**Hand-over note after the customer visit: tray-fed battery cell tester**

The customer is a young company that equips small makers of flat, metal-cased cells. These users now test by hand, one cell at a time. The first three machines should be with users in four months, then ten a year. Parts and assembly should stay near €18,000 a machine.

An operator sets in a full tray and presses start. The machine measures each cell's continuity, voltage and internal resistance and stores the readings. Good cells go back to their pockets. Failed cells stay apart, with room for a whole tray's worth. The tray then comes back.

**Given**
- Tray: 350 x 420 x 15 mm, one corner cut off; five rows of six pockets, 54 mm apart across and 78 mm along. Pockets are 35 x 51 mm and 7 mm deep.
- Cell: 34 x 50 x 5 mm, 22 g. The case is one pole; the other is a 9 x 2.6 mm pad in one short end, 8 mm off its middle.
- Supply: 220 V by a lead for a C14 inlet, 800 W at most; air at 0.5 MPa by a 1/4 inch quick coupling.

**Wanted**
- A tray in two minutes, all shift.
- Handling payload 0.2 kg; the tray's support takes 30 N.
- A tray put in the wrong way round must not be tested.
- Loading while standing: tray at 800 to 1050 mm, its near edge within 100 mm of the opening.
- No hand may meet a moving part: ISO 13855, 13857 and 13854.
- Floor space 900 x 1300 mm, height 1750 mm, 200 kg at most.
- Controls that bear a person leaning with 250 N.
- A place in reach for hand-sorted cells, 20 N.
- Heated workshop, 10 to 30 °C.

## Design

## What the tray and the clock decide

The pad is in the cell's end face. That face is 5 mm high and stands in a pocket 7 mm deep, so no probe reaches it there. The cells must come out of the tray.

One trip from tray to test and back takes about 3.5 s at constant speed: 227 mm of lift at 150 mm/s, 380 mm of transfer at 300 mm/s, the probes' 20 mm at 50 mm/s and one row step. Five trips with a whole row take 18 s.

| Question | Chosen | Alternative | Why it loses |
|---|---|---|---|
| Cells a trip | a row of six | one | 30 x 3.5 = 105 s, which leaves 0.5 s a cell to measure |
| Reaching five rows | the tray moves | fixed tray, longer head travel | to keep the head 200 mm from the hand's entry, the tray's near edge lies 193 mm inside |
| Guarding the opening | locked door, yet to be drawn | light curtain alone | it would save 480 door strokes on the 240 trays of eight hours, but the tray plate loads 24 mm behind its field |
| Lift and probes | air | two more servos | these moves end on fixed stops; servos cost more |
| Measuring | one meter, switched | six meters | the clock leaves over 2 s a cell; five meters are saved |

## The tray comes out, the head stays back

A shuttle carries the tray along the machine's depth. It stops for loading and at each row. The head lifts a row at one fixed line and travels rearwards, 112 mm to the reject bin or 190 mm to the test nests. Instruments and controls go under the deck; the 190 mm deep cabinet beside the machine would break the 900 mm width.

The tray slides down ramps that stand 30° off the vertical. Six cone pins centre it within 0.2 mm: two hold it across, and a pair at each end of the middle row holds it lengthwise. With a single pair near that row's middle, a skewed tray would put its outermost cells another 0.2 x 162 / 156 = 0.2 mm off lengthwise. A seventh pin stands in the cut corner, so a turned tray sits high and breaks a light beam 2.5 mm above the normal tray top.

The tray plate is 7.94 mm aluminium and overhangs its cheeks by 296 mm. With 30 N at its front edge it sags 30 x 296³ / (3 x 69,000 x 16,270) = 0.23 mm, against a 3 mm gap over the fixed apron.

## Two screws that share their parts

Both axes use a 200 W servo, a 12 x 10 ball screw, two angular contact bearings and size 15 rails.

- Available thrust: 0.64 N m x 2π x 0.9 / 0.010 m = 362 N, and 1080 N at peak.
- Shuttle with a full tray: about 8.3 kg x 2.5 m/s² = 21 N.
- Transfer: about 14 kg x 3 m/s² = 42 N.

The motors are larger than the loads need; one common set keeps the spares short. Even peak thrust is far below the screw's 3.8 kN. If a motor stalls on the shuttle's front buffers, the front plate sees about 48 MPa at its bearing seat.

The bridge plate stands on edge, 111 x 12.7 mm. Under 14 kg over 648 mm it sags about 0.01 mm.

## Lifting six and landing softly

A 15 mm cup holds 6 N; a cell weighs 0.22 N. Six cells weigh 132 g, within the 0.2 kg. Each cup pad is sprung, and two sprung shoes hold down the tray's rim.

The 25 mm air cylinder raises with 0.5 MPa x 412 mm² = 206 N, against roughly 60 N of head. It stands 106 mm behind the line where the head lands on two bolts at the nests. At full pressure it would load each guide bush with 245 x 0.106 / 2 = 13 N m, all that the bush allows. The down line is therefore reduced to 0.15 MPa: 74 N and about 4 N m from the cylinder. A pilot check valve holds the head up when a stop vents the cylinders. Vacuum stays on.

The nests' lead-in and play take 1.6 mm of error; tray and pocket together give up to 0.7 mm. The way back sets the nest play at 0.1 mm: of the pocket's 0.5 mm, 0.5 - 0.2 - 0.1 leaves 0.2 mm for cups and axes. With 0.3 mm in the nests and a single pair of pins at the middle row, 0.3 + 0.4 = 0.7 mm would overrun the pocket by 0.2 mm. The cells' own scatter in width has to be measured for the 0.1 mm. Twenty-four spring probes, four a cell, press with 24 x 1.5 = 36 N; the air slide gives 157 N. A relay board connects one cell at a time to the meter and the continuity tester; a data logger stores the readings.

## An opening for hands only

The opening is 658 x 230 mm. Clear guards close the porch above and below it and lap the curtain's field by 5 mm. With an assumed stopping time of 0.1 s, ISO 13855 asks for 2000 x 0.1 = 200 mm. The head and its carriage never come nearer than 367 mm.

The tray plate does: it loads 24 mm behind the field, or 14 mm on its buffer. It therefore creeps over its last 100 mm and keeps at least 29 mm from the lower guard, more than a finger's 25 mm but less than the 100 mm that ISO 13854 asks for a hand. Creep does not replace the 200 mm, so a door with guard locking must shut the opening until the shuttle stands still. It costs the operator two strokes a tray and may take the curtain's place if it waits for the head too.

The rear door has a switch but no lock. ISO 13855 asks for 1600 x 0.1 = 160 mm there, and the tray plate comes within 141 mm at the front row, so this door needs guard locking too. The panes' gaps, 2 mm at most, let no finger through, as ISO 13857 asks.

## Made without moulds

Ten a year and four months to the first machines rule out moulds and dies. A steel deck would add 49 kg and pass 200 kg, so the deck is aluminium.

| Pieces | Material | Process and what it asks |
|---|---|---|
| Stand | S235 tube, 38.1 x 2 | sawn, welded; vents, and shims under the deck |
| Deck | 6061-T6, 12.7 | routed and drilled in one clamping |
| Enclosure frame | 6063-T6 profile, 30 x 30 | sawn; slots take the nuts |
| Panes, roof, shelf | acrylic, 5 and 10 | laser, the shelf's screw seats milled; holes must leave room for heat |
| Drive, bridge, head, station | 6061-T6 plate | milled or routed; rounded window corners |
| Console; cabinet cover | DC01; 5052 | laser, bent, coated; 0.5 play a side |
| Cabinet chassis, cradle, sensor flags | galvanised DX51D | laser, bent |
| Columns, push rod, spacers | stainless 303 | turned bar |
| Tray locators, nests, bin | acetal | milled, pins turned; soft on cells |
| Apron, probe bar, hose cleats | phenolic laminate | routed or milled; insulates the probes |
| Sorting trays | ABS | routed |
| Relay board | FR4 | etched, soldered |

Motors, screws, rails, bearings, cylinders, cups, probes, curtain, instruments and control gear are bought.

## Lines, assembly and service

Hoses and leads to the head hang in free loops, which saves drag chains. Two cleats guide the vertical run. Motor leads pass through the deck straight to the cabinet.

The stand and wired cabinet come first, then the shimmed deck, shuttle and test station. Bridge, carriage and head are built on the bench and lowered in as one. Shims under the push rod set the cups' landing. Enclosure, console and guards follow.

The angular contact bearings and the motors are changed through the rear door; for the shuttle's, the rear sill is unscrewed.

## Check against the brief

| Target | Verdict |
|---|---|
| Tray in two minutes | to be tested; moves take 18 s before measuring, loading, ramps, creep, door strokes and reject stops |
| Payload 0.2 kg | met: six cups hold 36 N |
| Tray support 30 N | met: 0.23 mm sag against the 3 mm gap |
| Good cells back in their pockets | to be tested first: 0.1 mm nest play and 0.2 mm tray error leave 0.2 mm of the pocket's 0.5 mm for cups and axes, and the cells' scatter in width is not yet measured |
| Room for a tray of rejects | met: six lanes of five; a full lane halts the cycle |
| Wrong-way tray | met: the pin lifts a corner 6.5 mm, the beam allows 2.5 mm |
| Loading height; near edge | met: 917 mm, within 800 to 1050; 70 mm of 100 from the guard's outer face |
| Hand safety | missed on distance and hand gap at the tray plate's front edge, which has only creep and a finger's gap until the locked door is fitted, and on distance at its rear edge until the rear door locks; needs a risk assessment and a measured stopping time. The head meets it at the assumed 0.1 s |
| Floor space, height | met: 802 mm of 900 over the feet, 1160 mm of 1300 with door knob, 1566 mm of 1750 with roof screws |
| 200 kg | not shown: 155 kg by groups, up to 178 kg piece by piece, both without the locked door; to be weighed with it |
| 220 V, 800 W | met: 400 + 25 + 120 = 545 W; the other 255 W cover the losses, as the moves need only 21 x 0.25 + 42 x 0.3 = 18 W of the 400 W |
| Air supply | met: 0.5 MPa, 1/4 inch coupling |
| Leaning, 250 N | to be tested: one arm alone bends at 250 x 125 / 640 = 49 MPa at its first screw hole, but its M6 screw then pulls 250 x 163 / 28 = 1460 N on the sill's slot; the hood's sheet is open too |
| Sorting place, 20 N | met: at 1250 mm height, 20 x 720 / (4 x 4000) = 0.9 MPa, where acrylic bears 5 MPa for years; the shelf sags about 1.5 mm more under it, before creep |
| 10 to 30 °C | missed at side panes, front panel and shelf: fitted at 10 °C, the side panes grow 956 x 0.000047 x 20 = 0.9 mm between far screws against the frame, and their 4.5 mm holes give 0.5 mm. These must become 5.5 mm, and the 6.6 mm holes of front panel and shelf 7 mm. The porch guards grow 0.7 mm; their holes give 1.0 mm |
| First machines in four months | not shown: no piece waits for a mould, but delivery times and the locked door's design have to be scheduled |
| €18,000 | not costed: parts and assembly have to be priced before release; one meter, air for two axes and no moulds serve it |

The free loops' life is also still to be tested.

The model that follows doesn't have the locked door, and I will not release it without one and a lock on the rear door. Still to be worked out are the way the front door opens, since folded down it meets the console and slid up it hides the sorting shelf; its lock, which must hold until the shuttle stands still; and its place on the safety relay, whose three inputs are taken by stop button, curtain and rear door.

design.py (build123d, millimetres) builds the pieces and their assembly, and ends with product, the parts list, where each made piece names the folder of its shop programs. Part 1 of 5:

FILE: design.py
"""Tray-fed battery cell tester: tray shuttle, overhead transfer, six-cup lifting head and probe slide in a guarded cell."""

import itertools
import math
from functools import cache

from build123d import *


RIGHT, BACK, UP = Vector(1, 0, 0), Vector(0, 1, 0), Vector(0, 0, 1)
LEFT, FRONT, DOWN = -RIGHT, -BACK, -UP
ABOVE, BELOW = (Align.CENTER, Align.CENTER, Align.MIN), (Align.CENTER, Align.CENTER, Align.MAX)


def pair(half, mid=0):
    return mid - half, mid + half


def row(count, pitch, mid=0):
    return tuple(mid + (k - (count - 1) / 2) * pitch for k in range(count))


def grid(*values):
    """Every point whose x, y and z are among these values."""
    return list(itertools.product(*(v if isinstance(v, tuple) else (v,) for v in values)))


# ---------------------------------------------------------------- sizes: stock and screws
T10, T13, T16, T19, T25 = 9.53, 12.7, 15.88, 19.05, 25.4  # inch plate
THIN, SHEET = 1.52, 1.9  # 16 and 14 gauge, bent on an inside radius of one thickness
SHEET_PLAY = 0.5  # a side where a bent piece nests, for the brake's scatter and the coat
PITCH = {3: 0.5, 4: 0.7, 5: 0.8, 6: 1, 8: 1.25, 12: 1.75}
CORE = {3: 2.5, 4: 3.3, 5: 4.2, 6: 5, 8: 6.8, 12: 10.2}
TAP_DEPTH = {3: 8, 4: 12, 5: 14, 6: 16, 8: 20}
CLEAR = {3: 3.4, 4: 4.5, 5: 5.5, 6: 6.6, 8: 9}  # ISO 273, medium
COUNTERBORE = {3: 6.5, 4: 7.5, 5: 9.5, 6: 11}  # for ISO 4762 heads
SUNK = {m: m + 0.6 for m in COUNTERBORE}
WASHER, WASHER_THICK = {6: (6.4, 12), 8: (8.4, 16)}, 1.6  # ISO 7089
THICK_WASHER = (8.4, 23, 4)  # DIN 6340, hardened; it bridges the wide holes over the stand's pads
DOWEL, DOWEL_FIT, DOWEL_IN, DOWEL_SLOT = 5, 0.02, 8, 7  # ISO 2338 m6: tight in one piece; the other has one hole and one slot
CLINCH = {3: (4.2, 6.3, 1.5), 4: (5.4, 7.9, 2)}  # self-clinching nuts: hole, body, height
LEAD_IN = 0.5
MILL_RADIUS = 8.5  # inside corners of windows

# ---------------------------------------------------------------- sizes: stand and deck
WIDTH, DEPTH, PORCH = 780, 740, 240
DECK_Z, DECK_INSET = 770, 5
DECK_SHIM = 2  # made up at each pad until the deck lies flat
UNDER_Z = DECK_Z - T13
STAND_Z = UNDER_Z - DECK_SHIM
TUBE, TUBE_WALL, TUBE_RADIUS, VENT = 38.1, 2, 3, 4.5
LEG_Z, LOW_Z, MID_Z = 60, 190, 440  # foot of the legs, top of the lower and middle rails
LEG_X, LEG_Y = pair((WIDTH - TUBE) / 2), pair((DEPTH - TUBE) / 2, DEPTH / 2)
CABINET_RAIL_X, CRADLE_RAIL_X = -160, 80
PAD, PAD_HOLE = 40, 14  # tapped pads; the holes over them allow 3 for the welding
PAD_OFF = (TUBE + PAD) / 2
DECK_PADS = grid(pair(190), (LEG_Y[0] + PAD_OFF, DEPTH / 2 + PAD_OFF)) + grid(pair(LEG_X[1] - PAD_OFF), 508) + grid(pair(260), LEG_Y[1] - PAD_OFF)
LUG, DECK_EARTH = 20, (-250, 300)  # earth points of stand and deck
LUG_AT = (DECK_EARTH[0], (DEPTH - TUBE - LUG) / 2, STAND_Z - 15)
METER_Y = 395
CRADLE_PADS = grid((CRADLE_RAIL_X + PAD_OFF, LEG_X[1] - PAD_OFF), pair(90, METER_Y))
CABINET_PADS = grid((LEG_X[0] + PAD_OFF, CABINET_RAIL_X - PAD_OFF), pair(215, DEPTH / 2))
FOOT_HEIGHT = 31
CABLE_HOLES = {"left": (-325, 135, 30), "right": (330, 130, 30), "duct": (306, 320, 30), "hose": (340, 322, 20),
               "box": (-305, 684, 30), "motor": (42, 680, 30), "rear": (215, 670, 30)}  # x, y, diameter
CLIP_EYE, CLIP_HEIGHT, CLIP_ROOM, LEAD_PITCH = 16, 5, 3, 3.3  # flat clips for the sensor leads
DECK_CLIPS, BEAM_CLIPS = grid(-297, (240, 540)), grid(-318, (175, 345))
SLIT = 0.3  # the grommets open to take leads with their plugs on

# ---------------------------------------------------------------- sizes: enclosure and console
PROFILE, SLOT, SLOT_LIP, SLOT_ROOM, SLOT_DEPTH = 30, 8.2, 2.1, 16.5, 9  # 30 series, slot 8
FRAME_Z, PORCH_Z = 1550, 1240
POST_X, POST_Y, PORCH_Y = (WIDTH - PROFILE) / 2, pair((DEPTH - PROFILE) / 2, DEPTH / 2), PROFILE / 2 - PORCH
INNER_X, SILL_Z, LINTEL_Z = WIDTH / 2 - PROFILE, DECK_Z + PROFILE, FRAME_Z - PROFILE
SILL_SCREW = 250  # from a sill's middle
GUSSET, GUSSET_WIDTH, GUSSET_WALL, GUSSET_SCREW, GUSSET_EYE = 38, 20, 4, 24, 12
GLASS, ROOF, GLASS_GAP, STAY_Y = 5, 10, 1, 230
PANEL_SCREWS = (*grid(pair(POST_X), (1285, 1520)), (0, FRAME_Z - PROFILE / 2))  # x, z
SHELF_SCREW_Y, SHELF_SEAT = -60, 3.9
DOOR_GAP, HINGE_Z, HINGE_LEAF, HINGE_HOLES, LATCH_Z = 2, (950, 1370), 5, pair(12), 1160
LATCH_X, LATCH_HOLES, KNOB_X = 28 - INNER_X, pair(18), 65 - INNER_X
CATCH_Z, CATCH_OUT, STRIKE = 1240, 20, 5
SCREEN_X, SCREEN_Z, SCREEN_SIZE, SCREEN_BODY = -184, 1422, (232, 155), (204, 130)
SCREEN_SCREWS = grid(pair(110), pair(50))
CARD = 0.5
CODE_SHEET, CODE_SHEET_AT = (176, 121), (24, -GLASS, 1425)
WORK_SHEET, WORK_SHEET_AT = (220, 345), (WIDTH / 2, 152, 1297)
CURTAIN, CURTAIN_Z, CURTAIN_LENGTH, CURTAIN_CAP, CURTAIN_OFF, CURTAIN_SCREW = 28, 883, 314, 32, 17, 20
CURTAIN_FIELD, FIELD_LAP = 240, 5  # clear guards close the porch under and over the field, and lap it by this much
OPENING_Z = pair(CURTAIN_FIELD / 2 - FIELD_LAP, CURTAIN_Z + CURTAIN_LENGTH / 2)
LOWER_GUARD_Z, UPPER_GUARD_Z = (SILL_Z + GLASS_GAP, OPENING_Z[0]), (OPENING_Z[1], PORCH_Z + ROOF)
LOWER_GUARD_SCREWS, UPPER_GUARD_SCREWS = grid(pair(POST_X), (820, 905)), grid(pair(POST_X), (1175, 1220))  # x, z
PORCH_GUARD_HOLE = 7  # ISO 273, coarse: the acrylic grows more than the frame
SORTER, SORTER_HEIGHT, SORTER_RIM, SORTER_FLOOR, SORTER_X, SORTER_Y = (362, 210), 13, 4, 2, pair(182, 22), -132
CONSOLE, CONSOLE_HEIGHT = (510, 165), 58
CONSOLE_Y, CONSOLE_Z = -PORCH - CONSOLE[1] / 2, SILL_Z - CONSOLE_HEIGHT
BASE = (CONSOLE[0] - 2 * (SHEET + SHEET_PLAY), CONSOLE[1] - 3)
BASE_Y = -PORCH - BASE[1] / 2
ARM_X, ARM, ARM_WEB, ARM_SCREWS = pair(235), (150, 52), 21, (38, 135)
HOOD_SCREWS, HOOD_SCREW_Z = pair(50), 12
CONSOLE_EXIT = (-90, 40)
STOP_LOOP, START_LOOP, RESET_LOOP = (-160, -365), (-200, -262), (-206, -256)  # spare lead, so that the hood lifts off with its buttons wired
START_AT, STOP_AT, LEGEND, LEGEND_Y = (-180, -357), (-5, -357), (70, 14), -392

# ---------------------------------------------------------------- sizes: cell tray
LANE = -30  # middle of tray, head and station
CELL, CELL_PITCH, ROW_PITCH = (34, 50, 5), 54, 78
CELL_X, ROW_Y = row(6, CELL_PITCH), row(5, ROW_PITCH)
TERMINAL, TERMINAL_PAD = 8, (9, 2.6)  # at the cell's rear end
TRAY, TRAY_WALL, TRAY_NOTCH = (350, 420, 15), 1, (130, 12)
TRAY_KEY = 18  # the rear left corner is cut off this deep
PICK_Y, TRAY_Z = 212, 917
TRAY_Y = PICK_Y - ROW_Y[1]  # the second row stands under the head

# ---------------------------------------------------------------- sizes: screw drive and rails of both servo axes
SCREW_D, SCREW_LEAD, SCREW_LENGTH = 12, 10, 520
THREAD_Y = 25  # front end of the ball thread
SHOULDER_Y = THREAD_Y + SCREW_LENGTH
FIXED_BEARING, FLOATING_BEARING = (10, 26, 8), (8, 22, 7)  # 7000 A and 608
BEARING_PROUD, SPACER, SPACER_D, SPACER_BORE = 2, 6, 14, 10.1
LOCK_NUT = (17, 8)  # across flats, thickness; a set screw locks it
SHIM = 0.5  # made up at assembly to nip the outer rings by 0.02
FLANGE, MOTOR_PILOT, MOTOR_SHAFT, MOTOR_Z, MOTOR_LENGTH, MOTOR_LUG = 60, 50, 14, -83, 80, 6.5  # 60 mm servo flange
FLANGE_HOLES = grid(*[pair(70 / 2 / math.sqrt(2))] * 2)
COUPLING_Z, COUPLING_D = (-67, -37), 30
NUT_D, NUT_FLANGE = 24, 10
NUT_HOLES = grid(*[pair(32 / 2 / math.sqrt(2))] * 2)
AXIS_HEIGHT = 33
BUFFER, BUFFER_X = 20, pair(45)
DRIVE_PLATE_Z, REAR_BEAM_Z = ((-BEARING_PROUD, t - BEARING_PROUD) for t in (T13, T19))  # of shuttle and transfer
DRIVE_PLATE_Y = SHOULDER_Y - sum(DRIVE_PLATE_Z) / 2
RAIL, RAIL_PITCH, RAIL_SEAT, RAIL_HEIGHT, BLOCK_HOLES = 15, 60, 9.7, 28, grid(pair(13), pair(13))  # size 15 profile rail
BLOCK_SUNK = 5
DATUM_OFF, DATUM_OUT = (RAIL + DOWEL) / 2, 3.5  # the right rail lies against two pins; the left one is set by running the carriage along
DOG_WIDTH, DOG_LEG, DOG_HOLES, DOG_GAP, DOG_SLOT = 24, 28, grid(pair(6), 18), 2, 8.5  # the slots set the gap
OVERRUN = 3  # from a limit sensor's signal to the buffer
LIMIT_OFF = DOG_WIDTH / 2 - OVERRUN

# ---------------------------------------------------------------- sizes: A1, tray shuttle
SHUTTLE_Z = DECK_Z + AXIS_HEIGHT
SHUTTLE_RAIL_X, SHUTTLE_RAIL_Y, SHUTTLE_RAIL, SHUTTLE_RAIL_HOLES = 95, 342, 620, 11
SLED_Y, SLED_Z, SLED, SLED_BLOCKS, SLED_SCREWS = 380, DECK_Z + RAIL_HEIGHT, (44, 150), pair(45), row(3, 60)
PLATE_SIZE, PLATE = (390, 462), 7.94  # it stays behind the light curtain over the whole stroke
CHEEK_Z = SLED_Z + T13
CHEEK_HEIGHT = TRAY_Z - PLATE - CHEEK_Z
CHEEK_NECK, CHEEK_SHOULDER, CHEEK_SCREWS_Y = (-25, 125), 22, row(3, 55, 430)
WEB_Y, WEB_SCREWS = 315, (27, 62)  # front face; heights above the screw
SHUTTLE_RANGE = (THREAD_Y + BUFFER - WEB_Y, SHOULDER_Y - DRIVE_PLATE_Z[1] - BUFFER - T19 - WEB_Y)
FRONT_PLATE, FRONT_PLATE_SCREWS = 220, (-3, 32)
FRONT_POST, FRONT_POST_HOLES, FRONT_POST_SUNK = (50.8, 31.75, 80), grid(pair(13), -23), 20
FRONT_POST_X = pair((FRONT_PLATE + FRONT_POST[0]) / 2, LANE)
TRAY_PLAY, RAMP, RAMP_ANGLE = 1.5, 4.5, 30  # the tray slides down the ramps of guides, stops and pins by its own weight
RAMP_RUN = RAMP * math.tan(math.radians(RAMP_ANGLE))
GUIDE, GUIDE_SCREWS = (16, 380), row(3, 160)
GUIDE_X = pair((TRAY[0] + GUIDE[0]) / 2 + TRAY_PLAY)
TRAY_STOP, TRAY_STOP_X, TRAY_STOP_SCREWS = 40, 135, pair(12)
TRAY_STOP_Y = pair((TRAY[1] + GUIDE[0]) / 2 + TRAY_PLAY, TRAY_Y)
TRAY_PIN, TRAY_PIN_PLAY = (16.6, 6.5), 0.2  # six pins centre the tray by its pockets, whatever its trim; a seventh keys its corner
KEY_IN = (TRAY_KEY - TRAY_PLAY - TRAY_PIN[0] / 2) / math.sqrt(2)
TRAY_PINS = (grid(0, pair(ROW_Y[-1], TRAY_Y)) + grid((CELL_X[0], CELL_X[-1]), pair((CELL[1] + 1 + TRAY_PIN[0]) / 2 + TRAY_WALL + TRAY_PIN_PLAY, TRAY_Y))
             + [(KEY_IN - TRAY[0] / 2, TRAY_Y + TRAY[1] / 2 - KEY_IN)])
APRON, APRON_Y, APRON_Z = (480, 280, 10), 122, 906  # the fixed cover of the drive; the tray plate runs 3 over it
APRON_PLAY, APRON_POST = 3, APRON_Z - APRON[2] - DECK_Z
GUARD_GAP, GUARD_SCREWS = 6, ((35, 90), (25, 80))  # clear panes close the apron's front and sides; leads pass under them
GUARD_X, GUARD_Y = APRON[0] / 2 - GLASS, (APRON_Y - APRON[1] / 2 + GLASS, APRON_Y + APRON[1] / 2)
APRON_POSTS = grid(pair(GUARD_X - T13 / 2), (GUARD_Y[0] + T13 / 2, GUARD_Y[1] - T13 / 2))
KERB, KERB_SCREWS = (20, 150, 10), pair(40)
KERB_AT = ((KERB[0] - APRON[0]) / 2, APRON_Y + (KERB[1] - APRON[1]) / 2)
SKIRT, SKIRT_SCREWS = (45, APRON[1], 48), row(3, 100)
SKIRT_X = (APRON[0] - SKIRT[0]) / 2 + 2 * THIN
SENSOR_RAIL_X, SENSOR_RAIL_Y, SENSOR_RAIL, SENSOR_POSTS, SENSOR_POST = -240, 308, 596, (-288, 252), 68
SENSOR_Z = DECK_Z + SENSOR_POST + T10
SENSOR, SENSOR_EYE, SENSOR_FOOT = (32, 12, 8), -6, 4.5
SHUTTLE_DOG_Y, SHUTTLE_DOG, LOADING = 400, 105, -260
SHUTTLE_SENSORS_Y = tuple(SHUTTLE_DOG_Y + y for y in (SHUTTLE_RANGE[0] - LIMIT_OFF, -225, SHUTTLE_RANGE[1] + LIMIT_OFF))  # limit, home, limit

# ---------------------------------------------------------------- sizes: A2, bridge and row transfer
BEAM, BEAM_X, BEAM_TOP, BEAM_END = 38.1, 324, 1168, SHOULDER_Y - REAR_BEAM_Z[1]
BEAM_Z, TRANSFER_Z = BEAM_TOP - T25, BEAM_TOP - T25 / 2
BEAM_INNER, BEAM_OUTER = pair(BEAM / 2, BEAM_X)
FRONT_BEAM_SCREWS = (8, 31)
REAR_BEAM, REAR_BEAM_MIDDLE, REAR_BEAM_END, REAR_TIE_X, REAR_TIE_Z = 660, 200, 32, 316, pair(7)
BEARING_PLATE, BEARING_PLATE_SCREWS = (-55, 140), (22, 76)
BEARING_FLOAT, BEARING_RELIEF = 1.5, 42  # room of the floating bearing each way, and width of its relief in the front beam
COLUMN, COLUMN_X, COLUMN_Y = 22.225, 331, 46
SENSOR_BAR, SENSOR_BAR_Y, SENSOR_BAR_Z, SHORT_COLUMNS = (594, 50.8), 84, 1118, grid(pair(285), 95)
TRAY_SENSOR_AT, TRAY_SENSOR_SCREWS = (-160, 70), pair(10)
UPRIGHT, UPRIGHT_Y, UPRIGHT_SCREWS = (130, 550), 425, pair(50)
UPRIGHT_PLAY, UPRIGHT_LEAD, REST_SEAT, REST_SCREWS = 0.5, 3, 2, pair(35)  # the bridge is lowered between the uprights onto two rests
UPRIGHT_X = BEAM_OUTER + UPRIGHT_PLAY
REST_X, REST_Z = UPRIGHT_X + REST_SEAT - T19 / 2, BEAM_Z - T19
BEAM_DOWEL, BRIDGE_DOWELS = 20, pair(200)
TIE_POINTS = grid(40, (1204, 1277))  # spare tie points for hoses: y from the upright's middle, z
ANGLE_HEIGHT, ANGLE_DOWN, ANGLE_ACROSS, ANGLE_DOWELS = 38.1, pair(45), pair(20), pair(57)  # the uprights' feet
CLEAT_Y, CLEAT_Z, CLEAT_SCREWS = (333, 407), (1100, 1195), (367, 401)
LIFT_TUBES_Y, HOSES_Y = (341, 350), (378, 390)
TRANSFER_RAIL_Y, TRANSFER_RAIL, TRANSFER_RAIL_HOLES = 325, 400, 7
CARRIAGE, CARRIAGE_Y, CARRIAGE_Z = 684, (285, 362), BEAM_TOP + RAIL_HEIGHT
WING, WING_Y, CARRIAGE_BLOCKS = 40, 185, grid(pair(BEAM_X), pair(34, 250))  # the blocks run ahead of the bridge plate
BRIDGE_Y, BRIDGE_Z, BRIDGE_HEIGHT, BRIDGE_SCREWS = 350, CARRIAGE_Z + T13, 111, (-280, -120, 120, 280)
BRACE_X, BRACE_HEIGHT, BRACE_SCREW = pair(297), 76, 64
BRACKET_Y, BRACKET_SCREWS = 292, pair(20)  # front face of the nut bracket
TRANSFER_RANGE = (-43, BEAM_END - BUFFER - T19 - BRACKET_Y)
STOP_BLOCK_Y, STOP_BLOCK, STOP_BLOCK_SCREWS = WING_Y + TRANSFER_RANGE[0] - BUFFER - T19 / 2, 48, pair(12)
TRANSFER_DOG_Y, TRANSFER_DOG = 300, 36
REAR_LIMIT_OFF = DOG_WIDTH / 2  # the dog stays clear of this sensor while the head stands over the nests
TRANSFER_SENSORS_Y = tuple(TRANSFER_DOG_Y + y for y in (TRANSFER_RANGE[0] - LIMIT_OFF, 0, TRANSFER_RANGE[1] + REAR_LIMIT_OFF))  # limit, home, limit
TRANSFER_DOG_X = SENSOR[2] + DOG_GAP - BEAM_INNER

# ---------------------------------------------------------------- sizes: A3, lift and head
LIFT_RANGE, OVERTRAVEL = (-7, 43), 2  # the head goes on by this much after the cells have landed
LIFT_X, LIFT_Y, TOWER_Z = 45, 318, 1395
TOWER_X, TOWER_FRONT, TOWER_SCREWS, TOWER_TIE = pair(42, LIFT_X), 290, (300, 333), 95
TOWER_HEIGHT = TOWER_Z - T13 - BRIDGE_Z
TOWER_TOP = ((-62, 150), (288, 362))
LEAD_LOOPS = ((-218, 1386), (-172, 1364))  # left end and top
EJECTOR_AT, EJECTOR_SCREWS, EJECTOR_PITCH = (-22, 325), grid(-24, pair(14, -12)), 11
CYLINDER, CYLINDER_LENGTH, CYLINDER_HOLES, CYLINDER_PORTS, ROD_OUT = 39.5, 89, grid(pair(13), pair(13)), (6, 83), 6
MAGNET_Z, ROD_THREAD, TOMMY, TOMMY_Z = 26.5, 12, 4.5, 60
SHAFT, SHAFT_X, SHAFT_Y, SHAFT_LENGTH, SHAFT_SEAT = 16, pair(200), 311, 240, 4
SHAFT_FLOAT = 0.5  # the shafts find their places in the bushes before they are screwed tight
BUSH, BUSH_LENGTH, BUSH_FLANGE, BUSH_HOLES = 28, 70, 6, grid(*[pair(38 / 2 / math.sqrt(2))] * 2)
COLLAR = (30, 12)
COLLAR_Z = BRIDGE_Z + BUSH_FLANGE - LIFT_RANGE[0]
CUP_HEIGHT, STEM, STEM_LENGTH, STEM_HEAD = 11, 6, 50, 4.5
STEM_GUIDE, STEM_FREE = 6.1, 6.4  # one stem guides each pad, the others only keep it from turning
PAD_Z = TRAY_Z + TRAY_WALL + CELL[2] - LIFT_RANGE[0] - OVERTRAVEL + CUP_HEIGHT
HEAD_TOP = PAD_Z + T13 + STEM_LENGTH
HEAD_Z = HEAD_TOP - T19
PUSH_SHIM = (6, 12, 3)  # DIN 988; made up at assembly until the cups land with their overtravel, before the collars are set
PUSH_ROD_Z = HEAD_TOP + PUSH_SHIM[2]
PUSH_ROD = TOWER_Z - ROD_OUT - LIFT_RANGE[1] - PUSH_ROD_Z
HEAD_BLOCK, HEAD_BLOCK_X, HEAD_BLOCK_WALL, HEAD_BLOCK_SCREWS = (75, 95), row(8, 76), 5, pair(23)
HEAD_LENGTH, HEAD_FRONT, BLOCK_RAIL_SCREWS = 608, -22, (-266, -114, 114, 266)
BLOCK_RAIL_Y = HEAD_FRONT + HEAD_BLOCK_WALL + T10 / 2
STEM_TRAVEL = 9.5  # a cell that lies 7 too high feels only the springs
CUP_PAD, CUP_STEMS, CUP_PORT = (50, 40), pair(16), 8.2
SHOE, SHOE_X, SHOE_STEMS = (120, 40), pair(222), row(3, 52)
SHOE_FOOT_X = pair(SHOE_X[1] + SHOE_STEMS[0])  # a shoe's rubber, guide stem and spring stand in one line
SPRING_X = tuple(x + s for x in CELL_X for s in CUP_STEMS)
STEM_X = (*SPRING_X, *(x + s for x in SHOE_X for s in SHOE_STEMS))
GUIDED_X = (*(x + CUP_STEMS[0] for x in CELL_X), *SHOE_FOOT_X)
SPRING_D, SPRING_WIRE, SPRING_COILS, SPRING_FREE, SPRING_FITTED = 8, 0.6, 14, 38, STEM_LENGTH - T19
SHOE_WIRE, SHOE_FREE = 0.8, 42

# ---------------------------------------------------------------- sizes: A4 and test station
STATION, STATION_Y, STATION_Z = 576, (277, 585), 936
STATION_TOP = STATION_Z + T13
WALL_Y, WALL_HEIGHT, WALL_ARCH, WALL_FEET, WALL_SCREWS = (190, 570), 202, 140, (215, 545), row(3, 120, 425)
WALL_X, WALL_DOWELS = pair((STATION + T13) / 2, LANE), (200, 560)
BIN_Y, BIN, BIN_RIM, BIN_SUNK, BIN_FLOOR, BIN_NOTCH = PICK_Y + 112, (330, 70), 4, T13, 2, (14, 7)
BIN_LANE = (CELL_PITCH - 4, BIN[1] - 8, 7)  # width, length, corner radius
BIN_EYE_Z = STATION_TOP - BIN_SUNK + BIN_FLOOR + 4.4 * CELL[2]  # a lane's fifth cell breaks the beam; the carried row passes 3 over that cell
HEIGHT_EYE = (250, TRAY_Z + TRAY[2] + 2.5)  # y, z of the beam that stops a perched or turned tray ahead of the station
LIGHT_BEAMS = ((BIN_Y, BIN_EYE_Z, FRONT), (*HEIGHT_EYE, UP))  # y, z, and the way from the sensor's screw to its lens
LENS = SENSOR[0] / 4
NEST_Y, NEST_WIDTH, NEST_FLOOR, NEST_PLAY, NEST_TAPER, NEST_RELIEF = PICK_Y + 190, 50, 6, 0.1, 1.5, 8
NEST_SCREWS, NEST_DOWELS, NEST_DOWEL = grid(pair(9), 0), grid(0, pair(14)), 3
NEST_LIFT = STATION_TOP + NEST_FLOOR + CELL[2] + CUP_HEIGHT - OVERTRAVEL - PAD_Z
REED_Z = tuple(MAGNET_Z + lift for lift in (*LIFT_RANGE, NEST_LIFT))  # tray, clear and nests
PROBE_Z, PROBE_STROKE, PROBE_OUT, PROBE_TAIL = STATION_TOP + NEST_FLOOR + CELL[2] / 2, 10, 14, 7
PROBE_PRESS = 2  # the probes' working travel, with the cell pushed against its nest's stop
PROBE_GAP = PROBE_STROKE - PROBE_PRESS - NEST_PLAY
TERMINAL_X = tuple(x + t for x in CELL_X for t in pair(TERMINAL))
PROBE_X = tuple(x + k for x in TERMINAL_X for k in pair(2))  # source and sense on each terminal
PROBE_BAR, PROBE_SEAT, PROBE_BAR_Y = 320, 2, NEST_Y + CELL[1] / 2 + PROBE_GAP + PROBE_OUT
BAR_RISE, BAR_SCREWS, BAR_DOWELS = 1.5, pair(102), pair(114)  # the middle of bar and yoke lies over the probes' line
YOKE, YOKE_BACK, YOKE_ARM, YOKE_ARMS, YOKE_SCREWS, YOKE_DOWELS = 38, 12, 26, pair(2 * CELL_PITCH), pair(29), pair(18)
YOKE_Z = PROBE_Z + BAR_RISE - STATION_TOP
SLIDE_Y, SLIDE, SLIDE_SCREWS, SLIDE_PORTS = PROBE_BAR_Y + T13 + YOKE, (70, 83, 40), (25, 68), pair(26)
SLIDE_REEDS = ((30, 7), (30 + PROBE_STROKE, 21))  # y, z: probes in and probes clear, each in its own groove
BOARD, BOARD_AT, BOARD_THICK, STANDOFF = (200, 70), (145, 543), 1.6, 8
BOARD_HOLES = grid(row(4, 52, 16), pair(BOARD[1] / 2 - 5))
CHANNEL_X, CHANNEL_Y, TRUNKS = row(6, 26, -10), -29, ((94, -16), (76, -29), (94, 12))  # sockets: cells; meter, tester, PLC

# ---------------------------------------------------------------- sizes: air, instruments and controls
VALVES_AT, VALVES, VALVE_SCREWS = (322, 222), (50, 64, 120), grid(0, pair(39))
DUCT, DUCT_HEIGHT, DUCT_SLOT_Z, DUCT_SCREWS = 40, 275, 60, grid(0, pair(29))
DUCTS = [CABLE_HOLES[hole][:2] for hole in ("duct", "rear")]
AIR_AT, AIR_SCREWS, AIR_PORT_Z, AIR_INLET_AT = (333, 560), grid(-42, pair(14)), 870, (333, 640)
BOX_AT, BOX, BOX_SCREWS, BOX_PORTS = (-305, 634), (100, 44, 22), grid(pair(44), 0), grid(row(5, 16), pair(10))
FOOT = 4  # mounting lugs of the bought units
METER_AT, METER_TILT, METER, TESTER_Z, TESTER_HEIGHT = (385, METER_Y, 524), 15, (280, 260, 110), 113, 50
CASE_SCREWS = grid((-250, -40), 16)  # x, z in each instrument's side
CRADLE_X = (95, 380)
CABINET, CABINET_X = (500, 380, 190), -170
COVER_SCREWS, COVER_SCREW_Z = row(3, 150), 14
GROMMET_X, GROMMET_Z, GROMMET, GROMMET_SEATS = row(6, 58, 65), 155, 32, grid(pair(5.5), pair(5.5))
DIN_Y, DIN_LENGTH, DIN_SCREWS = 70, 460, row(3, 200)  # EN 60715 rail 35 x 7.5
MODULES = {"Isolator": (-202, 46, 70, 70), "Breaker": (-160, 36, 84, 70),
           "Power supply": (-110, 40, 125, 113), "Terminal strip": (-45, 66, 60, 48), "Safety relay": (18, 45, 100, 110),
           "PLC": (122, 150, 90, 86), "Data logger": (213, 28, 90, 70)}  # place, width, height, depth
DRIVER, DRIVER_X, LOWER_Y, DRIVER_SCREWS = (40, 140, 125), (70, 150), -72, pair(77)
DRIVER_PLUGS = row(5, 27)  # encoder, motor, command, mains and safe torque off
FILTER, FILTER_X, FILTER_SCREWS = (52, 80, 40), -90, pair(47)
INLET_X, INLET_Z, INLET_SCREWS = -155, 95, pair(20)
CHASSIS_EARTH, COVER_EARTH = grid(-205, (-120, -90)), (-205, 40)
EARTH_LOOP = ((-120, -COVER_EARTH[1]), (-120, -170), (-40, -170))  # spare wire, so that the cover comes off with its earth on


# ================================================================ features
def at(point, up=UP, x=None):
    """A place whose z points along up."""
    return Location(Plane(origin=point, z_dir=up, x_dir=x or (BACK if abs(up.X) > 0.5 else RIGHT)))


def spots(points, up=UP, x=None):
    return [at(p, up, x) for p in points]


def level(points, z, shift=(0, 0)):
    """Points of a plan, shifted and set at a height."""
    return [(x + shift[0], y + shift[1], z) for x, y in points]


def spread(points, centres):
    """A pattern of a plan, repeated about each centre."""
    return [(x + cx, y + cy) for cx, cy in centres for x, y in points]


def within(frames, places):
    return [frame * place for frame in frames for place in places]


def block(x, y, z, radius=0, axis=Axis.Z, mode=Mode.ADD):
    """A box between limits, its edges along axis rounded."""
    with BuildPart(mode=Mode.PRIVATE) as box:
        with Locations((sum(x) / 2, sum(y) / 2, sum(z) / 2)):
            Box(*(abs(b - a) for a, b in (x, y, z)))
        if radius:
            fillet(box.edges().filter_by(axis), radius)
    add(box.part, mode=mode)


def pocket(x, y, z, radius=0, axis=Axis.Z):
    block(x, y, z, radius, axis, Mode.SUBTRACT)


def boss(d, height, points=((0, 0, 0),), up=UP):
    with Locations(*spots(points, up)):
        Cylinder(d / 2, height, align=ABOVE)


def hexagon(flats, z, mode=Mode.ADD):
    with BuildSketch(Plane.XY.offset(z[0]), mode=Mode.PRIVATE) as outline:
        RegularPolygon(flats / 2, 6, major_radius=False)
    extrude(outline.sketch, amount=z[1] - z[0], mode=mode)


def turned(*outline, mode=Mode.ADD):
    """Revolves an outline of (radius, z) about z."""
    with BuildSketch(Plane.XZ, mode=Mode.PRIVATE) as half:
        Polygon(*outline, align=None)
    revolve(half.sketch, Axis.Z, mode=mode)


def drill(d, depth, points=((0, 0, 0),), up=UP, lead=0):
    """Holes into the face that looks along up, with a lead-in chamfer if given."""
    with Locations(*spots(points, up)):
        Cylinder(d / 2, depth, align=BELOW, mode=Mode.SUBTRACT)
        if lead:
            Cone(d / 2, d / 2 + lead, lead, align=BELOW, mode=Mode.SUBTRACT)


def tap(m, points, up=UP, through=0):
    """Metric coarse threads: through a thickness, or blind with three pitches of core hole beyond."""
    drill(m, through or TAP_DEPTH[m], points, up)
    if not through:
        drill(CORE[m], TAP_DEPTH[m] + 3 * PITCH[m], points, up)


def clear(m, depth, points, up=UP):
    drill(CLEAR[m], depth, points, up)


def counterbore(m, depth, points, up=UP, sunk=0):
    clear(m, depth, points, up)
    drill(COUNTERBORE[m], sunk or SUNK[m], points, up)


def countersink(m, depth, points, up=UP):
    drill(CLEAR[m], depth, points, up, lead=(2.24 * m - CLEAR[m]) / 2)  # ISO 10642


def dowel_seats(points, up=UP):
    """Blind holes that grip their dowels."""
    drill(DOWEL - DOWEL_FIT, DOWEL_IN + 3, points, up, LEAD_IN)


def dowel_slot(depth, point, along, up=UP):
    with BuildSketch(Plane(origin=point, z_dir=up, x_dir=along), mode=Mode.PRIVATE) as slot:
        SlotOverall(DOWEL_SLOT, DOWEL + DOWEL_FIT)
    extrude(slot.sketch, amount=-depth, mode=Mode.SUBTRACT)


def hole_and_slot(depth, points, up=UP):
    """Takes a pair of dowels and leaves their pitch free."""
    first, second = points
    drill(DOWEL + DOWEL_FIT, depth, [first], up)
    dowel_slot(depth, second, Vector(second) - Vector(first), up)


def folded(length, width, t, flanges, closed=()):
    """A sheet on z = 0 with flanges bent up. flanges: {angle of the side from +x: height}; closed: sides that reach into the corners."""
    half = {0: length / 2, 90: width / 2, 180: length / 2, 270: width / 2}
    flat = {side: reach - 2 * t * (side in flanges) for side, reach in half.items()}
    block((-flat[180], flat[0]), (-flat[270], flat[90]), (0, t))
    for side, height in flanges.items():
        ends = (side + 270) % 360, (side + 90) % 360
        wing = (2 * t if side % 180 else t - 0.25) * (side in closed)
        with BuildPart(mode=Mode.PRIVATE) as flange:
            with BuildSketch(Plane.XZ.offset(flat[ends[0]])):
                with Locations((flat[side], 2 * t)):
                    Circle(2 * t)
                    Circle(t, mode=Mode.SUBTRACT)
                    Rectangle(2 * t, 2 * t, align=(Align.MIN, Align.MAX), mode=Mode.INTERSECT)
            extrude(amount=-flat[ends[0]] - flat[ends[1]])
            near, far = (flat[end] + wing * (end in flanges) for end in ends)
            block((half[side] - t, half[side]), (-near, far), (2 * t, height))
        add(flange.part, rotation=(0, 0, side))


# ================================================================ stand and deck
def stand_tube(length):
    with BuildPart() as tube:
        with BuildSketch():
            RectangleRounded(TUBE, TUBE, TUBE_RADIUS)
            RectangleRounded(TUBE - 2 * TUBE_WALL, TUBE - 2 * TUBE_WALL, TUBE_RADIUS - TUBE_WALL, mode=Mode.SUBTRACT)
        extrude(amount=length)
        drill(VENT, TUBE_WALL, [(0, -TUBE / 2, 50)], FRONT)
    return tube.part


def make_stand_leg():
    return stand_tube(STAND_Z - LEG_Z)


def make_stand_cross_rail():
    return stand_tube(WIDTH - 2 * TUBE)


def make_stand_side_rail():
    return stand_tube(DEPTH - 2 * TUBE)


def make_foot_plate():
    with BuildPart() as plate:
        block(pair(TUBE / 2), pair(TUBE / 2), (-T13, 0), TUBE_RADIUS)
        tap(12, [(0, 0, 0)], through=T13)
    return plate.part


def make_stand_pad():
    with BuildPart() as pad:
        Box(PAD, PAD, T10, align=BELOW)
        tap(8, [(0, 0, 0)], through=T10)
    return pad.part


def make_deck_shim():
    with BuildPart() as pack:
        block(pair(PAD / 2), pair(PAD / 2), (0, DECK_SHIM), 3)
        pocket(pair(CLEAR[8] / 2), (-CLEAR[8] / 2, PAD), (0, DECK_SHIM), 4)
    return pack.part


@cache
def make_thick_washer():
    with BuildPart() as washer:
        boss(*THICK_WASHER[1:])
        drill(THICK_WASHER[0], THICK_WASHER[2], up=DOWN)
    return washer.part


def make_earth_lug():
    with BuildPart() as lug:
        Box(LUG, LUG, T10, align=BELOW)
        tap(4, [(0, 0, 0)], through=T10)
    return lug.part


SILL_HOLES = grid(pair(POST_X), pair(SILL_SCREW, DEPTH / 2)) + grid(pair(SILL_SCREW), (PORCH_Y, POST_Y[1]))
SHUTTLE_RAIL_SCREWS = grid(pair(SHUTTLE_RAIL_X, LANE), row(SHUTTLE_RAIL_HOLES, RAIL_PITCH, SHUTTLE_RAIL_Y))
SHUTTLE_DATUM = grid(LANE + SHUTTLE_RAIL_X + DATUM_OFF, pair(270, SHUTTLE_RAIL_Y))
FRONT_POST_SCREWS = spread(FRONT_POST_HOLES, grid(FRONT_POST_X, THREAD_Y))
ANGLE_SCREWS = spread(grid(0, ANGLE_DOWN), grid(pair(UPRIGHT_X - T25 / 2), UPRIGHT_Y))
ANGLE_PINS = spread(grid(0, ANGLE_DOWELS), grid(pair(UPRIGHT_X - T25 / 2), UPRIGHT_Y))
STATION_PINS = grid(WALL_X[1], WALL_DOWELS)
APRON_FEET = spread(APRON_POSTS, [(LANE, 0)])
UNIT_SCREWS = spread(VALVE_SCREWS, [VALVES_AT]) + spread(DUCT_SCREWS, DUCTS) + spread(AIR_SCREWS, [AIR_AT])
COLUMNS = grid(pair(COLUMN_X), COLUMN_Y)
PLATE_FEET = spread(grid(BUFFER_X, 0), [(LANE, DRIVE_PLATE_Y)])
SENSOR_FEET = spread(grid(0, SENSOR_POSTS), [(SENSOR_RAIL_X, SENSOR_RAIL_Y)])


def make_deck():
    """Is shimmed flat on the stand's pads. Its front edge backs the console."""
    with BuildPart() as deck:
        block(pair(WIDTH / 2 - DECK_INSET), (-PORCH, DEPTH - DECK_INSET), (-T13, 0), 3)
        drill(PAD_HOLE, T13, level(DECK_PADS, 0))
        clear(8, T13, level(COLUMNS + SHORT_COLUMNS, 0))
        clear(6, T13, level(PLATE_FEET + grid(WALL_X, WALL_FEET), 0))
        clear(4, T13, level(APRON_FEET, 0))
        tap(4, level([*SHUTTLE_RAIL_SCREWS, DECK_EARTH], 0) + level(BOX_SCREWS, 0, BOX_AT) + level(DECK_CLIPS, 0, (CLIP_EYE, 0)), through=T13)
        tap(5, level(UNIT_SCREWS + SENSOR_FEET, 0), through=T13)
        tap(6, level(SILL_HOLES + FRONT_POST_SCREWS, 0), through=T13)
        tap(8, level(ANGLE_SCREWS, 0), through=T13)
        tap(12, [(*AIR_INLET_AT, 0)], through=T13)
        drill(DOWEL - DOWEL_FIT, T13, level(SHUTTLE_DATUM, 0))
        for pins in (ANGLE_PINS[:2], ANGLE_PINS[2:], STATION_PINS):
            hole_and_slot(T13, level(pins, 0))
        for x, y, d in CABLE_HOLES.values():
            drill(d, T13, [(x, y, 0)], lead=1)
    return deck.part


def grommet(d, wall, bore):
    """Its cone snaps through a wall that lies on z = 0."""
    r = d / 2
    turned((bore / 2, -4), (r - 0.5, -4), (r + 1.2, 0), (r, 0), (r, wall), (r + 2, wall), (r + 1, wall + 2), (bore / 2, wall + 2))


def deck_grommet(d):
    with BuildPart() as sleeve:
        grommet(d, T13, d - 6)
        pocket((0, d), pair(SLIT / 2), pair(2 * T13))
    return sleeve.part


def make_lead_clip():
    with BuildPart() as clip:
        block((-12, CLIP_EYE + 5), pair(5), (0, CLIP_HEIGHT), 1.5)
        pocket(pair(10), pair(5), (0, CLIP_ROOM))
        clear(4, CLIP_HEIGHT, [(CLIP_EYE, 0, CLIP_HEIGHT)])
    return clip.part


def make_levelling_foot():
    with BuildPart() as stud:
        boss(12, 80)
        hexagon(17, (-7, 0))
        boss(9, 17, up=DOWN)
        with Locations((0, 0, -17)):
            Sphere(8)
    return stud.part


def make_levelling_base():
    with BuildPart() as base:
        turned((0, -FOOT_HEIGHT), (30, -FOOT_HEIGHT), (30, -24), (14, -16), (11.5, -13), (0, -13))
        with Locations((0, 0, -17)):
            Sphere(8.05, mode=Mode.SUBTRACT)
    return base.part


# ================================================================ enclosure
@cache
def profile_section():
    face, floor = PROFILE / 2, PROFILE / 2 - SLOT_DEPTH
    flank = [(SLOT / 2, face), (SLOT / 2, face - SLOT_LIP), (SLOT_ROOM / 2, face - SLOT_LIP), (SLOT_ROOM / 2, floor + SLOT_ROOM / 2 - 4), (4, floor)]
    with BuildSketch() as section:
        RectangleRounded(PROFILE, PROFILE, 2)
        for angle in range(0, 360, 90):
            Polygon(*[(-x, y) for x, y in flank], *flank[::-1], align=None, rotation=angle, mode=Mode.SUBTRACT)
        Circle(CORE[8] / 2, mode=Mode.SUBTRACT)
        with GridLocations(PROFILE - 7, PROFILE - 7, 2, 2):
            Rectangle(3.4, 3.4, mode=Mode.SUBTRACT)
    return section.sketch


def profile(length, tapped=False, sill=False):
    section = profile_section()
    with BuildPart() as member:
        extrude(section, amount=length)
        if tapped:
            drill(8, TAP_DEPTH[8], [(0, 0, length)])
        if sill:
            counterbore(6, PROFILE, grid(0, PROFILE / 2, pair(SILL_SCREW, length / 2)), BACK, SLOT_DEPTH)
    return member.part


def make_main_post():
    return profile(FRAME_Z - DECK_Z, tapped=True)


def make_porch_post():
    return profile(PORCH_Z - DECK_Z, tapped=True)


def make_cross_rail():
    return profile(2 * INNER_X)


def make_cross_sill():
    return profile(2 * INNER_X, sill=True)


def make_side_rail():
    return profile(DEPTH - 2 * PROFILE)


def make_side_sill():
    return profile(DEPTH - 2 * PROFILE, sill=True)


def make_porch_rail():
    return profile(PORCH - PROFILE)


def make_corner_bracket():
    with BuildPart() as bracket:
        with BuildSketch(Plane.XZ):
            Polygon((0, 0), (GUSSET, 0), (GUSSET, GUSSET_WALL), (GUSSET_WALL, GUSSET), (0, GUSSET), align=None)
        extrude(amount=GUSSET_WIDTH / 2, both=True)
        pocket((GUSSET_WALL, GUSSET), pair(GUSSET_WIDTH / 2 - GUSSET_WALL), (GUSSET_WALL, GUSSET))
        clear(6, GUSSET_WALL, [(GUSSET_SCREW, 0, 0)], DOWN)
        clear(6, GUSSET_WALL, [(0, 0, GUSSET_SCREW)], LEFT)
        tap(4, [(GUSSET_EYE, GUSSET_WIDTH / 2, GUSSET_EYE)], BACK, through=GUSSET_WIDTH)
    return bracket.part


@cache
def make_hammer_nut():
    """Turned and tight under the lips of a slot along x; the profile's face lies on z = 0."""
    with BuildPart() as nut:
        with BuildSketch(Plane.YZ):
            with Locations((0, -SLOT_LIP)):
                Polygon((-8, -2.4), (-6.2, -4.2), (6.2, -4.2), (8, -2.4), (8, 0), (-8, 0), align=None)
        extrude(amount=3.9, both=True)
        for length, rise, mode in ((16, -4.2, Mode.INTERSECT), (7.8, 1.6, Mode.ADD)):
            with BuildSketch(Plane.XY.offset(-SLOT_LIP)) as plan:
                Rectangle(7.8, length)
                fillet([v for v in plan.vertices() if v.X * v.Y > 0], 3.5)
            extrude(amount=rise, mode=mode)
        drill(6, SLOT_DEPTH)
    return nut.part


def make_roof():
    with BuildPart() as roof:
        block(pair(WIDTH / 2), pair(DEPTH / 2), (0, ROOF), 2)
        clear(8, ROOF, grid(pair(POST_X), pair((DEPTH - PROFILE) / 2), ROOF))
    return roof.part


def make_shelf():
    with BuildPart() as shelf:
        block(pair(WIDTH / 2), (-PORCH, 0), (0, ROOF), 2)
        for m, y in ((8, PORCH_Y), (6, SHELF_SCREW_Y)):  # the right-hand heads lie under a sorting tray
            clear(m, ROOF, grid(pair(POST_X), y, ROOF))
            drill(WASHER[m][1] + 1, ROOF - SHELF_SEAT, grid(pair(POST_X), y, ROOF))
    return shelf.part


def make_front_panel():
    foot = PORCH_Z + ROOF
    with BuildPart() as panel:
        block(pair(WIDTH / 2), (0, FRAME_Z - foot), (0, GLASS), 2)
        pocket(pair(SCREEN_BODY[0] / 2 + 0.5, SCREEN_X), pair(SCREEN_BODY[1] / 2 + 0.5, SCREEN_Z - foot), (0, GLASS), 3)
        clear(6, GLASS, level(PANEL_SCREWS, GLASS, (0, -foot)))
        clear(4, GLASS, level(SCREEN_SCREWS, GLASS, (SCREEN_X, SCREEN_Z - foot)))
    return panel.part


def infill(width, height, stays=()):
    """A pane for an opening of the frame, screwed to its four corner brackets and to those that stay its top and bottom edges."""
    with BuildPart() as pane:
        block(pair(width / 2 - GLASS_GAP), pair(height / 2 - GLASS_GAP), (0, GLASS), 2)
        clear(4, GLASS, grid((*pair(width / 2 - GUSSET_EYE), *stays), pair(height / 2 - GUSSET_EYE), GLASS))
    return pane.part


def make_side_panel():
    return infill(DEPTH - 2 * PROFILE, LINTEL_Z - SILL_Z, [STAY_Y + GUSSET_EYE - DEPTH / 2])


def make_porch_panel():
    return infill(PORCH - PROFILE, PORCH_Z - PROFILE - SILL_Z)


DOOR_FITTINGS = spread(grid(0, LATCH_HOLES), [(LATCH_X, LATCH_Z), (CATCH_OUT - INNER_X, CATCH_Z)])  # x, z


def make_rear_door():
    with BuildPart() as door:
        block(pair(INNER_X - DOOR_GAP), (-GLASS, 0), pair((LINTEL_Z - SILL_Z) / 2 - DOOR_GAP), 2, Axis.Y)
        clear(6, GLASS, [(INNER_X - PROFILE / 2, 0, z + h - LATCH_Z) for z in HINGE_Z for h in HINGE_HOLES], BACK)
        clear(4, GLASS, [(x, 0, z - LATCH_Z) for x, z in (*DOOR_FITTINGS, (KNOB_X, LATCH_Z))], BACK)
    return door.part


def hinge_leaf(side, knuckles):
    """The pin lies on the z axis."""
    with BuildPart() as leaf:
        block((side * (HINGE_LEAF + 0.5), side * 28), (-HINGE_LEAF, 0), pair(24))
        for low, high in knuckles:
            block((0, side * 8), (-HINGE_LEAF, 0), (low, high))
            boss(2 * HINGE_LEAF, high - low, [(0, 0, low)])
        if side > 0:
            boss(5, 48, [(0, 0, -24)])
        else:
            drill(5.1, 48, [(0, 0, 24)])
        countersink(6, HINGE_LEAF, grid(side * PROFILE / 2, 0, HINGE_HOLES), BACK)
    return leaf.part


def make_frame_leaf():
    return hinge_leaf(1, ((-24, -12), (12, 24)))


def make_door_leaf():
    return hinge_leaf(-1, (pair(11.9),))


def make_door_switch():
    with BuildPart() as switch:
        block(pair(30), pair(9), (0, 13), 2)
        clear(6, 13, grid(LATCH_HOLES, 0, 13))
    return switch.part


def make_door_magnet():
    with BuildPart() as magnet:
        block(pair(30), pair(9), (0, 14), 2)
        drill(4, 9, grid(LATCH_HOLES, 0, 0), DOWN)
    return magnet.part


def make_door_catch():
    """Its poles look along -y."""
    with BuildPart() as catch:
        block(pair(30), pair(9), (0, FOOT), 2)
        block(pair(11), (GLASS + STRIKE - PROFILE / 2, 9), (0, CATCH_OUT + 7))
        clear(6, FOOT, grid(LATCH_HOLES, 0, FOOT))
    return catch.part


def make_catch_strike():
    with BuildPart() as strike:
        block(pair(25), pair(7), (0, STRIKE), 2)
        drill(4, STRIKE, grid(LATCH_HOLES, 0, 0), DOWN)
    return strike.part


def make_door_knob():
    with BuildPart() as knob:
        turned((0, 0), (6, 0), (6, 6), (11, 10), (11, 13), (9, 15), (0, 15))
        drill(4, 9, up=DOWN)
    return knob.part

def make_touchscreen():
    with BuildPart() as case:
        block(pair(SCREEN_SIZE[0] / 2), pair(SCREEN_SIZE[1] / 2), (0, 9), 5)
        chamfer(case.faces().sort_by(Axis.Z)[-1].edges(), 2)
        block(pair(SCREEN_BODY[0] / 2), pair(SCREEN_BODY[1] / 2), (-34, 0), 3)
        pocket(pair(96), pair(59), (8, 9), 2)
        pocket(pair(84), pair(49), (7, 8))
        drill(3, 1, grid((-74, -62), 66, 9))  # status lamps
        drill(4, 7, level(SCREEN_SCREWS, 0), DOWN)
        pocket(pair(4, -SCREEN_BODY[0] / 2), pair(16), (-28, -12), 2, Axis.X)  # D-sub socket
    return case.part


def make_touchscreen_glass():
    with BuildPart() as glass:
        block(pair(84), pair(49), (7, 8))
    return glass.part


def flat_sheet(size, thickness):
    with BuildPart() as sheet:
        Box(*size, thickness, align=ABOVE)
    return sheet.part


def make_code_sheet():
    return flat_sheet(CODE_SHEET, CARD)


def make_work_sheet():
    return flat_sheet(WORK_SHEET, CARD)


def make_legend_plate():
    return flat_sheet(LEGEND, CARD)


def make_curtain_bar():
    lit = CURTAIN_LENGTH / 2 - CURTAIN_CAP
    with BuildPart() as bar:
        block(pair(CURTAIN / 2), pair(CURTAIN / 2), pair(lit), 2)
        pocket((CURTAIN / 2 - 2, CURTAIN / 2), pair(CURTAIN / 2 - 2), pair(lit))
        for y in pair(CURTAIN / 2):
            pocket(pair(2), pair(1.5, y), pair(lit))
    return bar.part


def make_curtain_window():
    with BuildPart() as window:
        block((CURTAIN / 2 - 2, CURTAIN / 2), pair(CURTAIN / 2 - 2), pair(CURTAIN_LENGTH / 2 - CURTAIN_CAP))
    return window.part


def make_curtain_cap():
    with BuildPart() as cap:
        block(pair(CURTAIN / 2), pair(CURTAIN / 2), (-CURTAIN_CAP, 0), 2)
        drill(4, 10, grid(0, pair(6), 0))
    return cap.part


def make_curtain_bracket():
    with BuildPart() as bracket:
        folded(2 * CURTAIN_OFF, 24, SHEET, {180: CURTAIN_SCREW + 10})
        clear(4, SHEET, grid(0, pair(6), SHEET))
        clear(6, SHEET, [(-CURTAIN_OFF, 0, CURTAIN_SCREW)], LEFT)
    return bracket.part


def porch_guard(heights, thickness, screws):
    """Lies on the front of both porch posts; y counts from its lower edge."""
    foot, top = heights
    with BuildPart() as pane:
        block(pair(WIDTH / 2), (0, top - foot), (0, thickness), 2)
        drill(PORCH_GUARD_HOLE, thickness, level(screws, thickness, (0, -foot)))
    return pane.part


def make_lower_guard():
    """Its top lies lower than the tray's stops. The console's hood is drawn forward from under it."""
    return porch_guard(LOWER_GUARD_Z, ROOF, LOWER_GUARD_SCREWS)


def make_upper_guard():
    """The shelf's edge backs it."""
    return porch_guard(UPPER_GUARD_Z, GLASS, UPPER_GUARD_SCREWS)


def sorting_tray(inset, height):
    with BuildPart() as tray:
        block(pair(SORTER[0] / 2 - inset), pair(SORTER[1] / 2 - inset), (0, height), 8)
        for x, y in grid(row(5, 70), row(2, 100)):
            pocket(pair(31, x), pair(45, y), (SORTER_FLOOR, height), 7)
    return tray.part


def make_red_tray():
    return sorting_tray(0, SORTER_HEIGHT)


def make_white_tray():
    return sorting_tray(SORTER_RIM + 0.5, SORTER_HEIGHT - SORTER_FLOOR)


def make_yellow_tray():
    """The white tray lies in it."""
    with BuildPart() as tray:
        block(pair(SORTER[0] / 2), pair(SORTER[1] / 2), (0, SORTER_HEIGHT), 8)
        pocket(pair(SORTER[0] / 2 - SORTER_RIM), pair(SORTER[1] / 2 - SORTER_RIM), (SORTER_FLOOR, SORTER_HEIGHT), 7)
    return tray.part


# ================================================================ console
def make_console_hood():
    """Lies on its top; +y is the operator's side."""
    with BuildPart() as hood:
        folded(*CONSOLE, SHEET, dict.fromkeys((0, 90, 180), CONSOLE_HEIGHT), closed=(0, 90, 180))
        drill(16.2, SHEET, [(START_AT[0], CONSOLE_Y - START_AT[1], SHEET)])  # IEC 60947-5-1, D16
        drill(22.3, SHEET, [(STOP_AT[0], CONSOLE_Y - STOP_AT[1], SHEET)])  # IEC 60947-5-1, D22
        clear(4, CONSOLE[0], [(CONSOLE[0] / 2, CONSOLE_Y - BASE_Y - y, CONSOLE_HEIGHT - HOOD_SCREW_Z) for y in HOOD_SCREWS], RIGHT)
    return hood.part


def make_console_base():
    length, depth = BASE
    with BuildPart() as base:
        folded(length, depth, SHEET, {0: 24, 180: 24, 90: CONSOLE_HEIGHT - SHEET - SHEET_PLAY})
        drill(CLINCH[4][0], length, grid(length / 2, HOOD_SCREWS, HOOD_SCREW_Z), RIGHT)
        clear(6, SHEET, grid((0, *ARM_X), depth / 2, CONSOLE_HEIGHT - PROFILE / 2), BACK)
        clear(5, SHEET, [(x, depth / 2 - SHEET - y, SHEET) for x, y in grid(ARM_X, ARM_SCREWS)])
        drill(GROMMET, SHEET, [(*CONSOLE_EXIT, SHEET)])
    return base.part


def make_console_arm():
    """Carries the console's floor from the sill. Its heel lies on the x axis."""
    length, height = ARM
    with BuildPart() as arm:
        with BuildSketch(Plane.YZ) as outline:
            Polygon((-length, 0), (-3, 0), (0, 3), (0, height), (-ARM_WEB, height), (-ARM_WEB, ARM_WEB), (-length, ARM_WEB), align=None)
            fillet(outline.vertices().sort_by_distance((-ARM_WEB, ARM_WEB))[0], MILL_RADIUS)
        extrude(amount=T13 / 2, both=True)
        clear(6, ARM_WEB, [(0, 0, CONSOLE_HEIGHT - PROFILE / 2 - SHEET)], BACK)
        tap(5, [(0, -y, 0) for y in ARM_SCREWS], DOWN)
    return arm.part


@cache
def make_cable_entry():
    with BuildPart() as entry:
        grommet(GROMMET, SHEET, 0)
        drill(8, SHEET + 6, level(GROMMET_SEATS, SHEET + 2))
        for x, y in GROMMET_SEATS:
            pocket((x, math.copysign(GROMMET, x)), pair(SLIT / 2, y), pair(6))
    return entry.part


def make_stop_body():
    with BuildPart() as body:
        turned((0, -13), (11, -13), (11, 0), (14.75, 0), (14.75, 9), (13.75, 10), (9.1, 10), (9.1, 3), (0, 3))
    return body.part


def make_stop_mushroom():
    with BuildPart() as head:
        boss(40, 12, [(0, 0, 15)])
        fillet(head.edges().sort_by(Axis.Z)[-1], 7)
        boss(18, 7, [(0, 0, 8)])
        with BuildSketch(Plane.XY.offset(27)):  # grip for the twist release
            for angle in (0, 120, 240):
                SlotArc(CenterArc((0, 0), 10, angle, 80), 2)
        extrude(amount=-0.7, mode=Mode.SUBTRACT)
    return head.part


def make_stop_contacts():
    with BuildPart() as contacts:
        block(pair(14.75), pair(14.75), (-19, -13), 2)
        for y in pair(5):
            block(pair(19), pair(4.85, y), (-47, -19))
        drill(6.5, 2, grid(pair(14), pair(5), -47), DOWN)
    return contacts.part


def ring_nut(d, flats, height):
    with BuildPart() as nut:
        hexagon(flats, (0, height))
        drill(d, height, up=DOWN)
    return nut.part


def make_stop_nut():
    return ring_nut(22, 27, 6)


def make_start_body():
    with BuildPart() as body:
        turned((0, -26), (7, -26), (7, -15), (8, -15), (8, 0), (10.5, 0), (10.5, 2), (9.5, 3), (7.1, 3), (7.1, -2), (0, -2))
        for x, y in grid(pair(3), pair(2)):  # tags of two contacts: start and reset
            block(pair(1.4, x), pair(0.25, y), (-33, -26))
    return body.part


def make_start_button():
    with BuildPart() as button:
        boss(14, 6, [(0, 0, 0.5)])
        fillet(button.edges().sort_by(Axis.Z)[-1], 1.5)
    return button.part


def make_start_nut():
    return ring_nut(16, 19, 3)


# ================================================================ screw drive: z runs from the fixed bearing along the thread
def make_ball_screw():
    end, r = SCREW_LENGTH, SCREW_D / 2
    with BuildPart() as screw:
        turned((0, -51), (3.5, -51), (4, -50.5), (4, -36), (4.5, -36), (5, -35.5), (5, 0), (r, 0), (r, end), (4, end),
               (4, end + 7), (3.8, end + 7), (3.8, end + 7.9), (4, end + 7.9), (4, end + 9.5), (3.5, end + 10), (0, end + 10))
        pocket(pair(4), (3.5, 4), (-51, -38))  # flat for the coupling's set screw
        hexagon(4, (end + 4, end + 10), Mode.SUBTRACT)  # a key holds the screw while its lock nut is tightened
    return screw.part


def make_ball_nut():
    with BuildPart() as nut:
        boss(40, NUT_FLANGE)
        block(pair(20), pair(15), (0, NUT_FLANGE), mode=Mode.INTERSECT)
        boss(NUT_D - 0.02, 30, up=DOWN)
        chamfer(nut.edges().sort_by(Axis.Z)[0], 0.8)
        drill(SCREW_D + 0.1, 40, [(0, 0, NUT_FLANGE)])
        clear(4, NUT_FLANGE, level(NUT_HOLES, NUT_FLANGE))
    return nut.part


@cache
def bearing_ring(size, outer):
    bore, d, width = size
    split, play = bore / 2 + 0.16 * (d - bore), 0.04 * outer
    edge = d / 2 if outer else bore / 2
    with BuildPart() as ring:
        turned((edge, 0), (split + play, 0), (split + play, width / 2 - 2), (split + play + 2, width / 2),
               (split + play, width / 2 + 2), (split + play, width), (edge, width))
    return ring.part


@cache
def make_bearing_spacer():
    with BuildPart() as spacer:
        boss(SPACER_D, SPACER)
        chamfer(spacer.edges().sort_by(Axis.Z)[-1], 0.3)
        drill(SPACER_BORE, SPACER, up=DOWN)
    return spacer.part


@cache
def make_lock_nut():
    """Is tightened with a socket through the motor's seat; its set screw is reached by the housing's window."""
    flats, height = LOCK_NUT
    with BuildPart() as nut:
        hexagon(flats, (0, height))
        drill(FIXED_BEARING[0], height, up=DOWN)
        drill(3, flats / 2, [(0, flats / 2, height / 2)], BACK)
    return nut.part


def make_bearing_shim():
    with BuildPart() as shim:
        boss(FIXED_BEARING[1] - 0.1, SHIM)
        drill(19, SHIM, up=DOWN)
    return shim.part


@cache
def make_circlip():
    with BuildPart() as ring:
        with BuildSketch():
            with Locations((0, 0.3)):
                Circle(5)
            with Locations((0, -4.6)):
                RectangleRounded(6.6, 4, 1)
            Circle(3.8, mode=Mode.SUBTRACT)
            Rectangle(1.8, 8, align=(Align.CENTER, Align.MAX), mode=Mode.SUBTRACT)
        extrude(amount=0.8)
    return ring.part
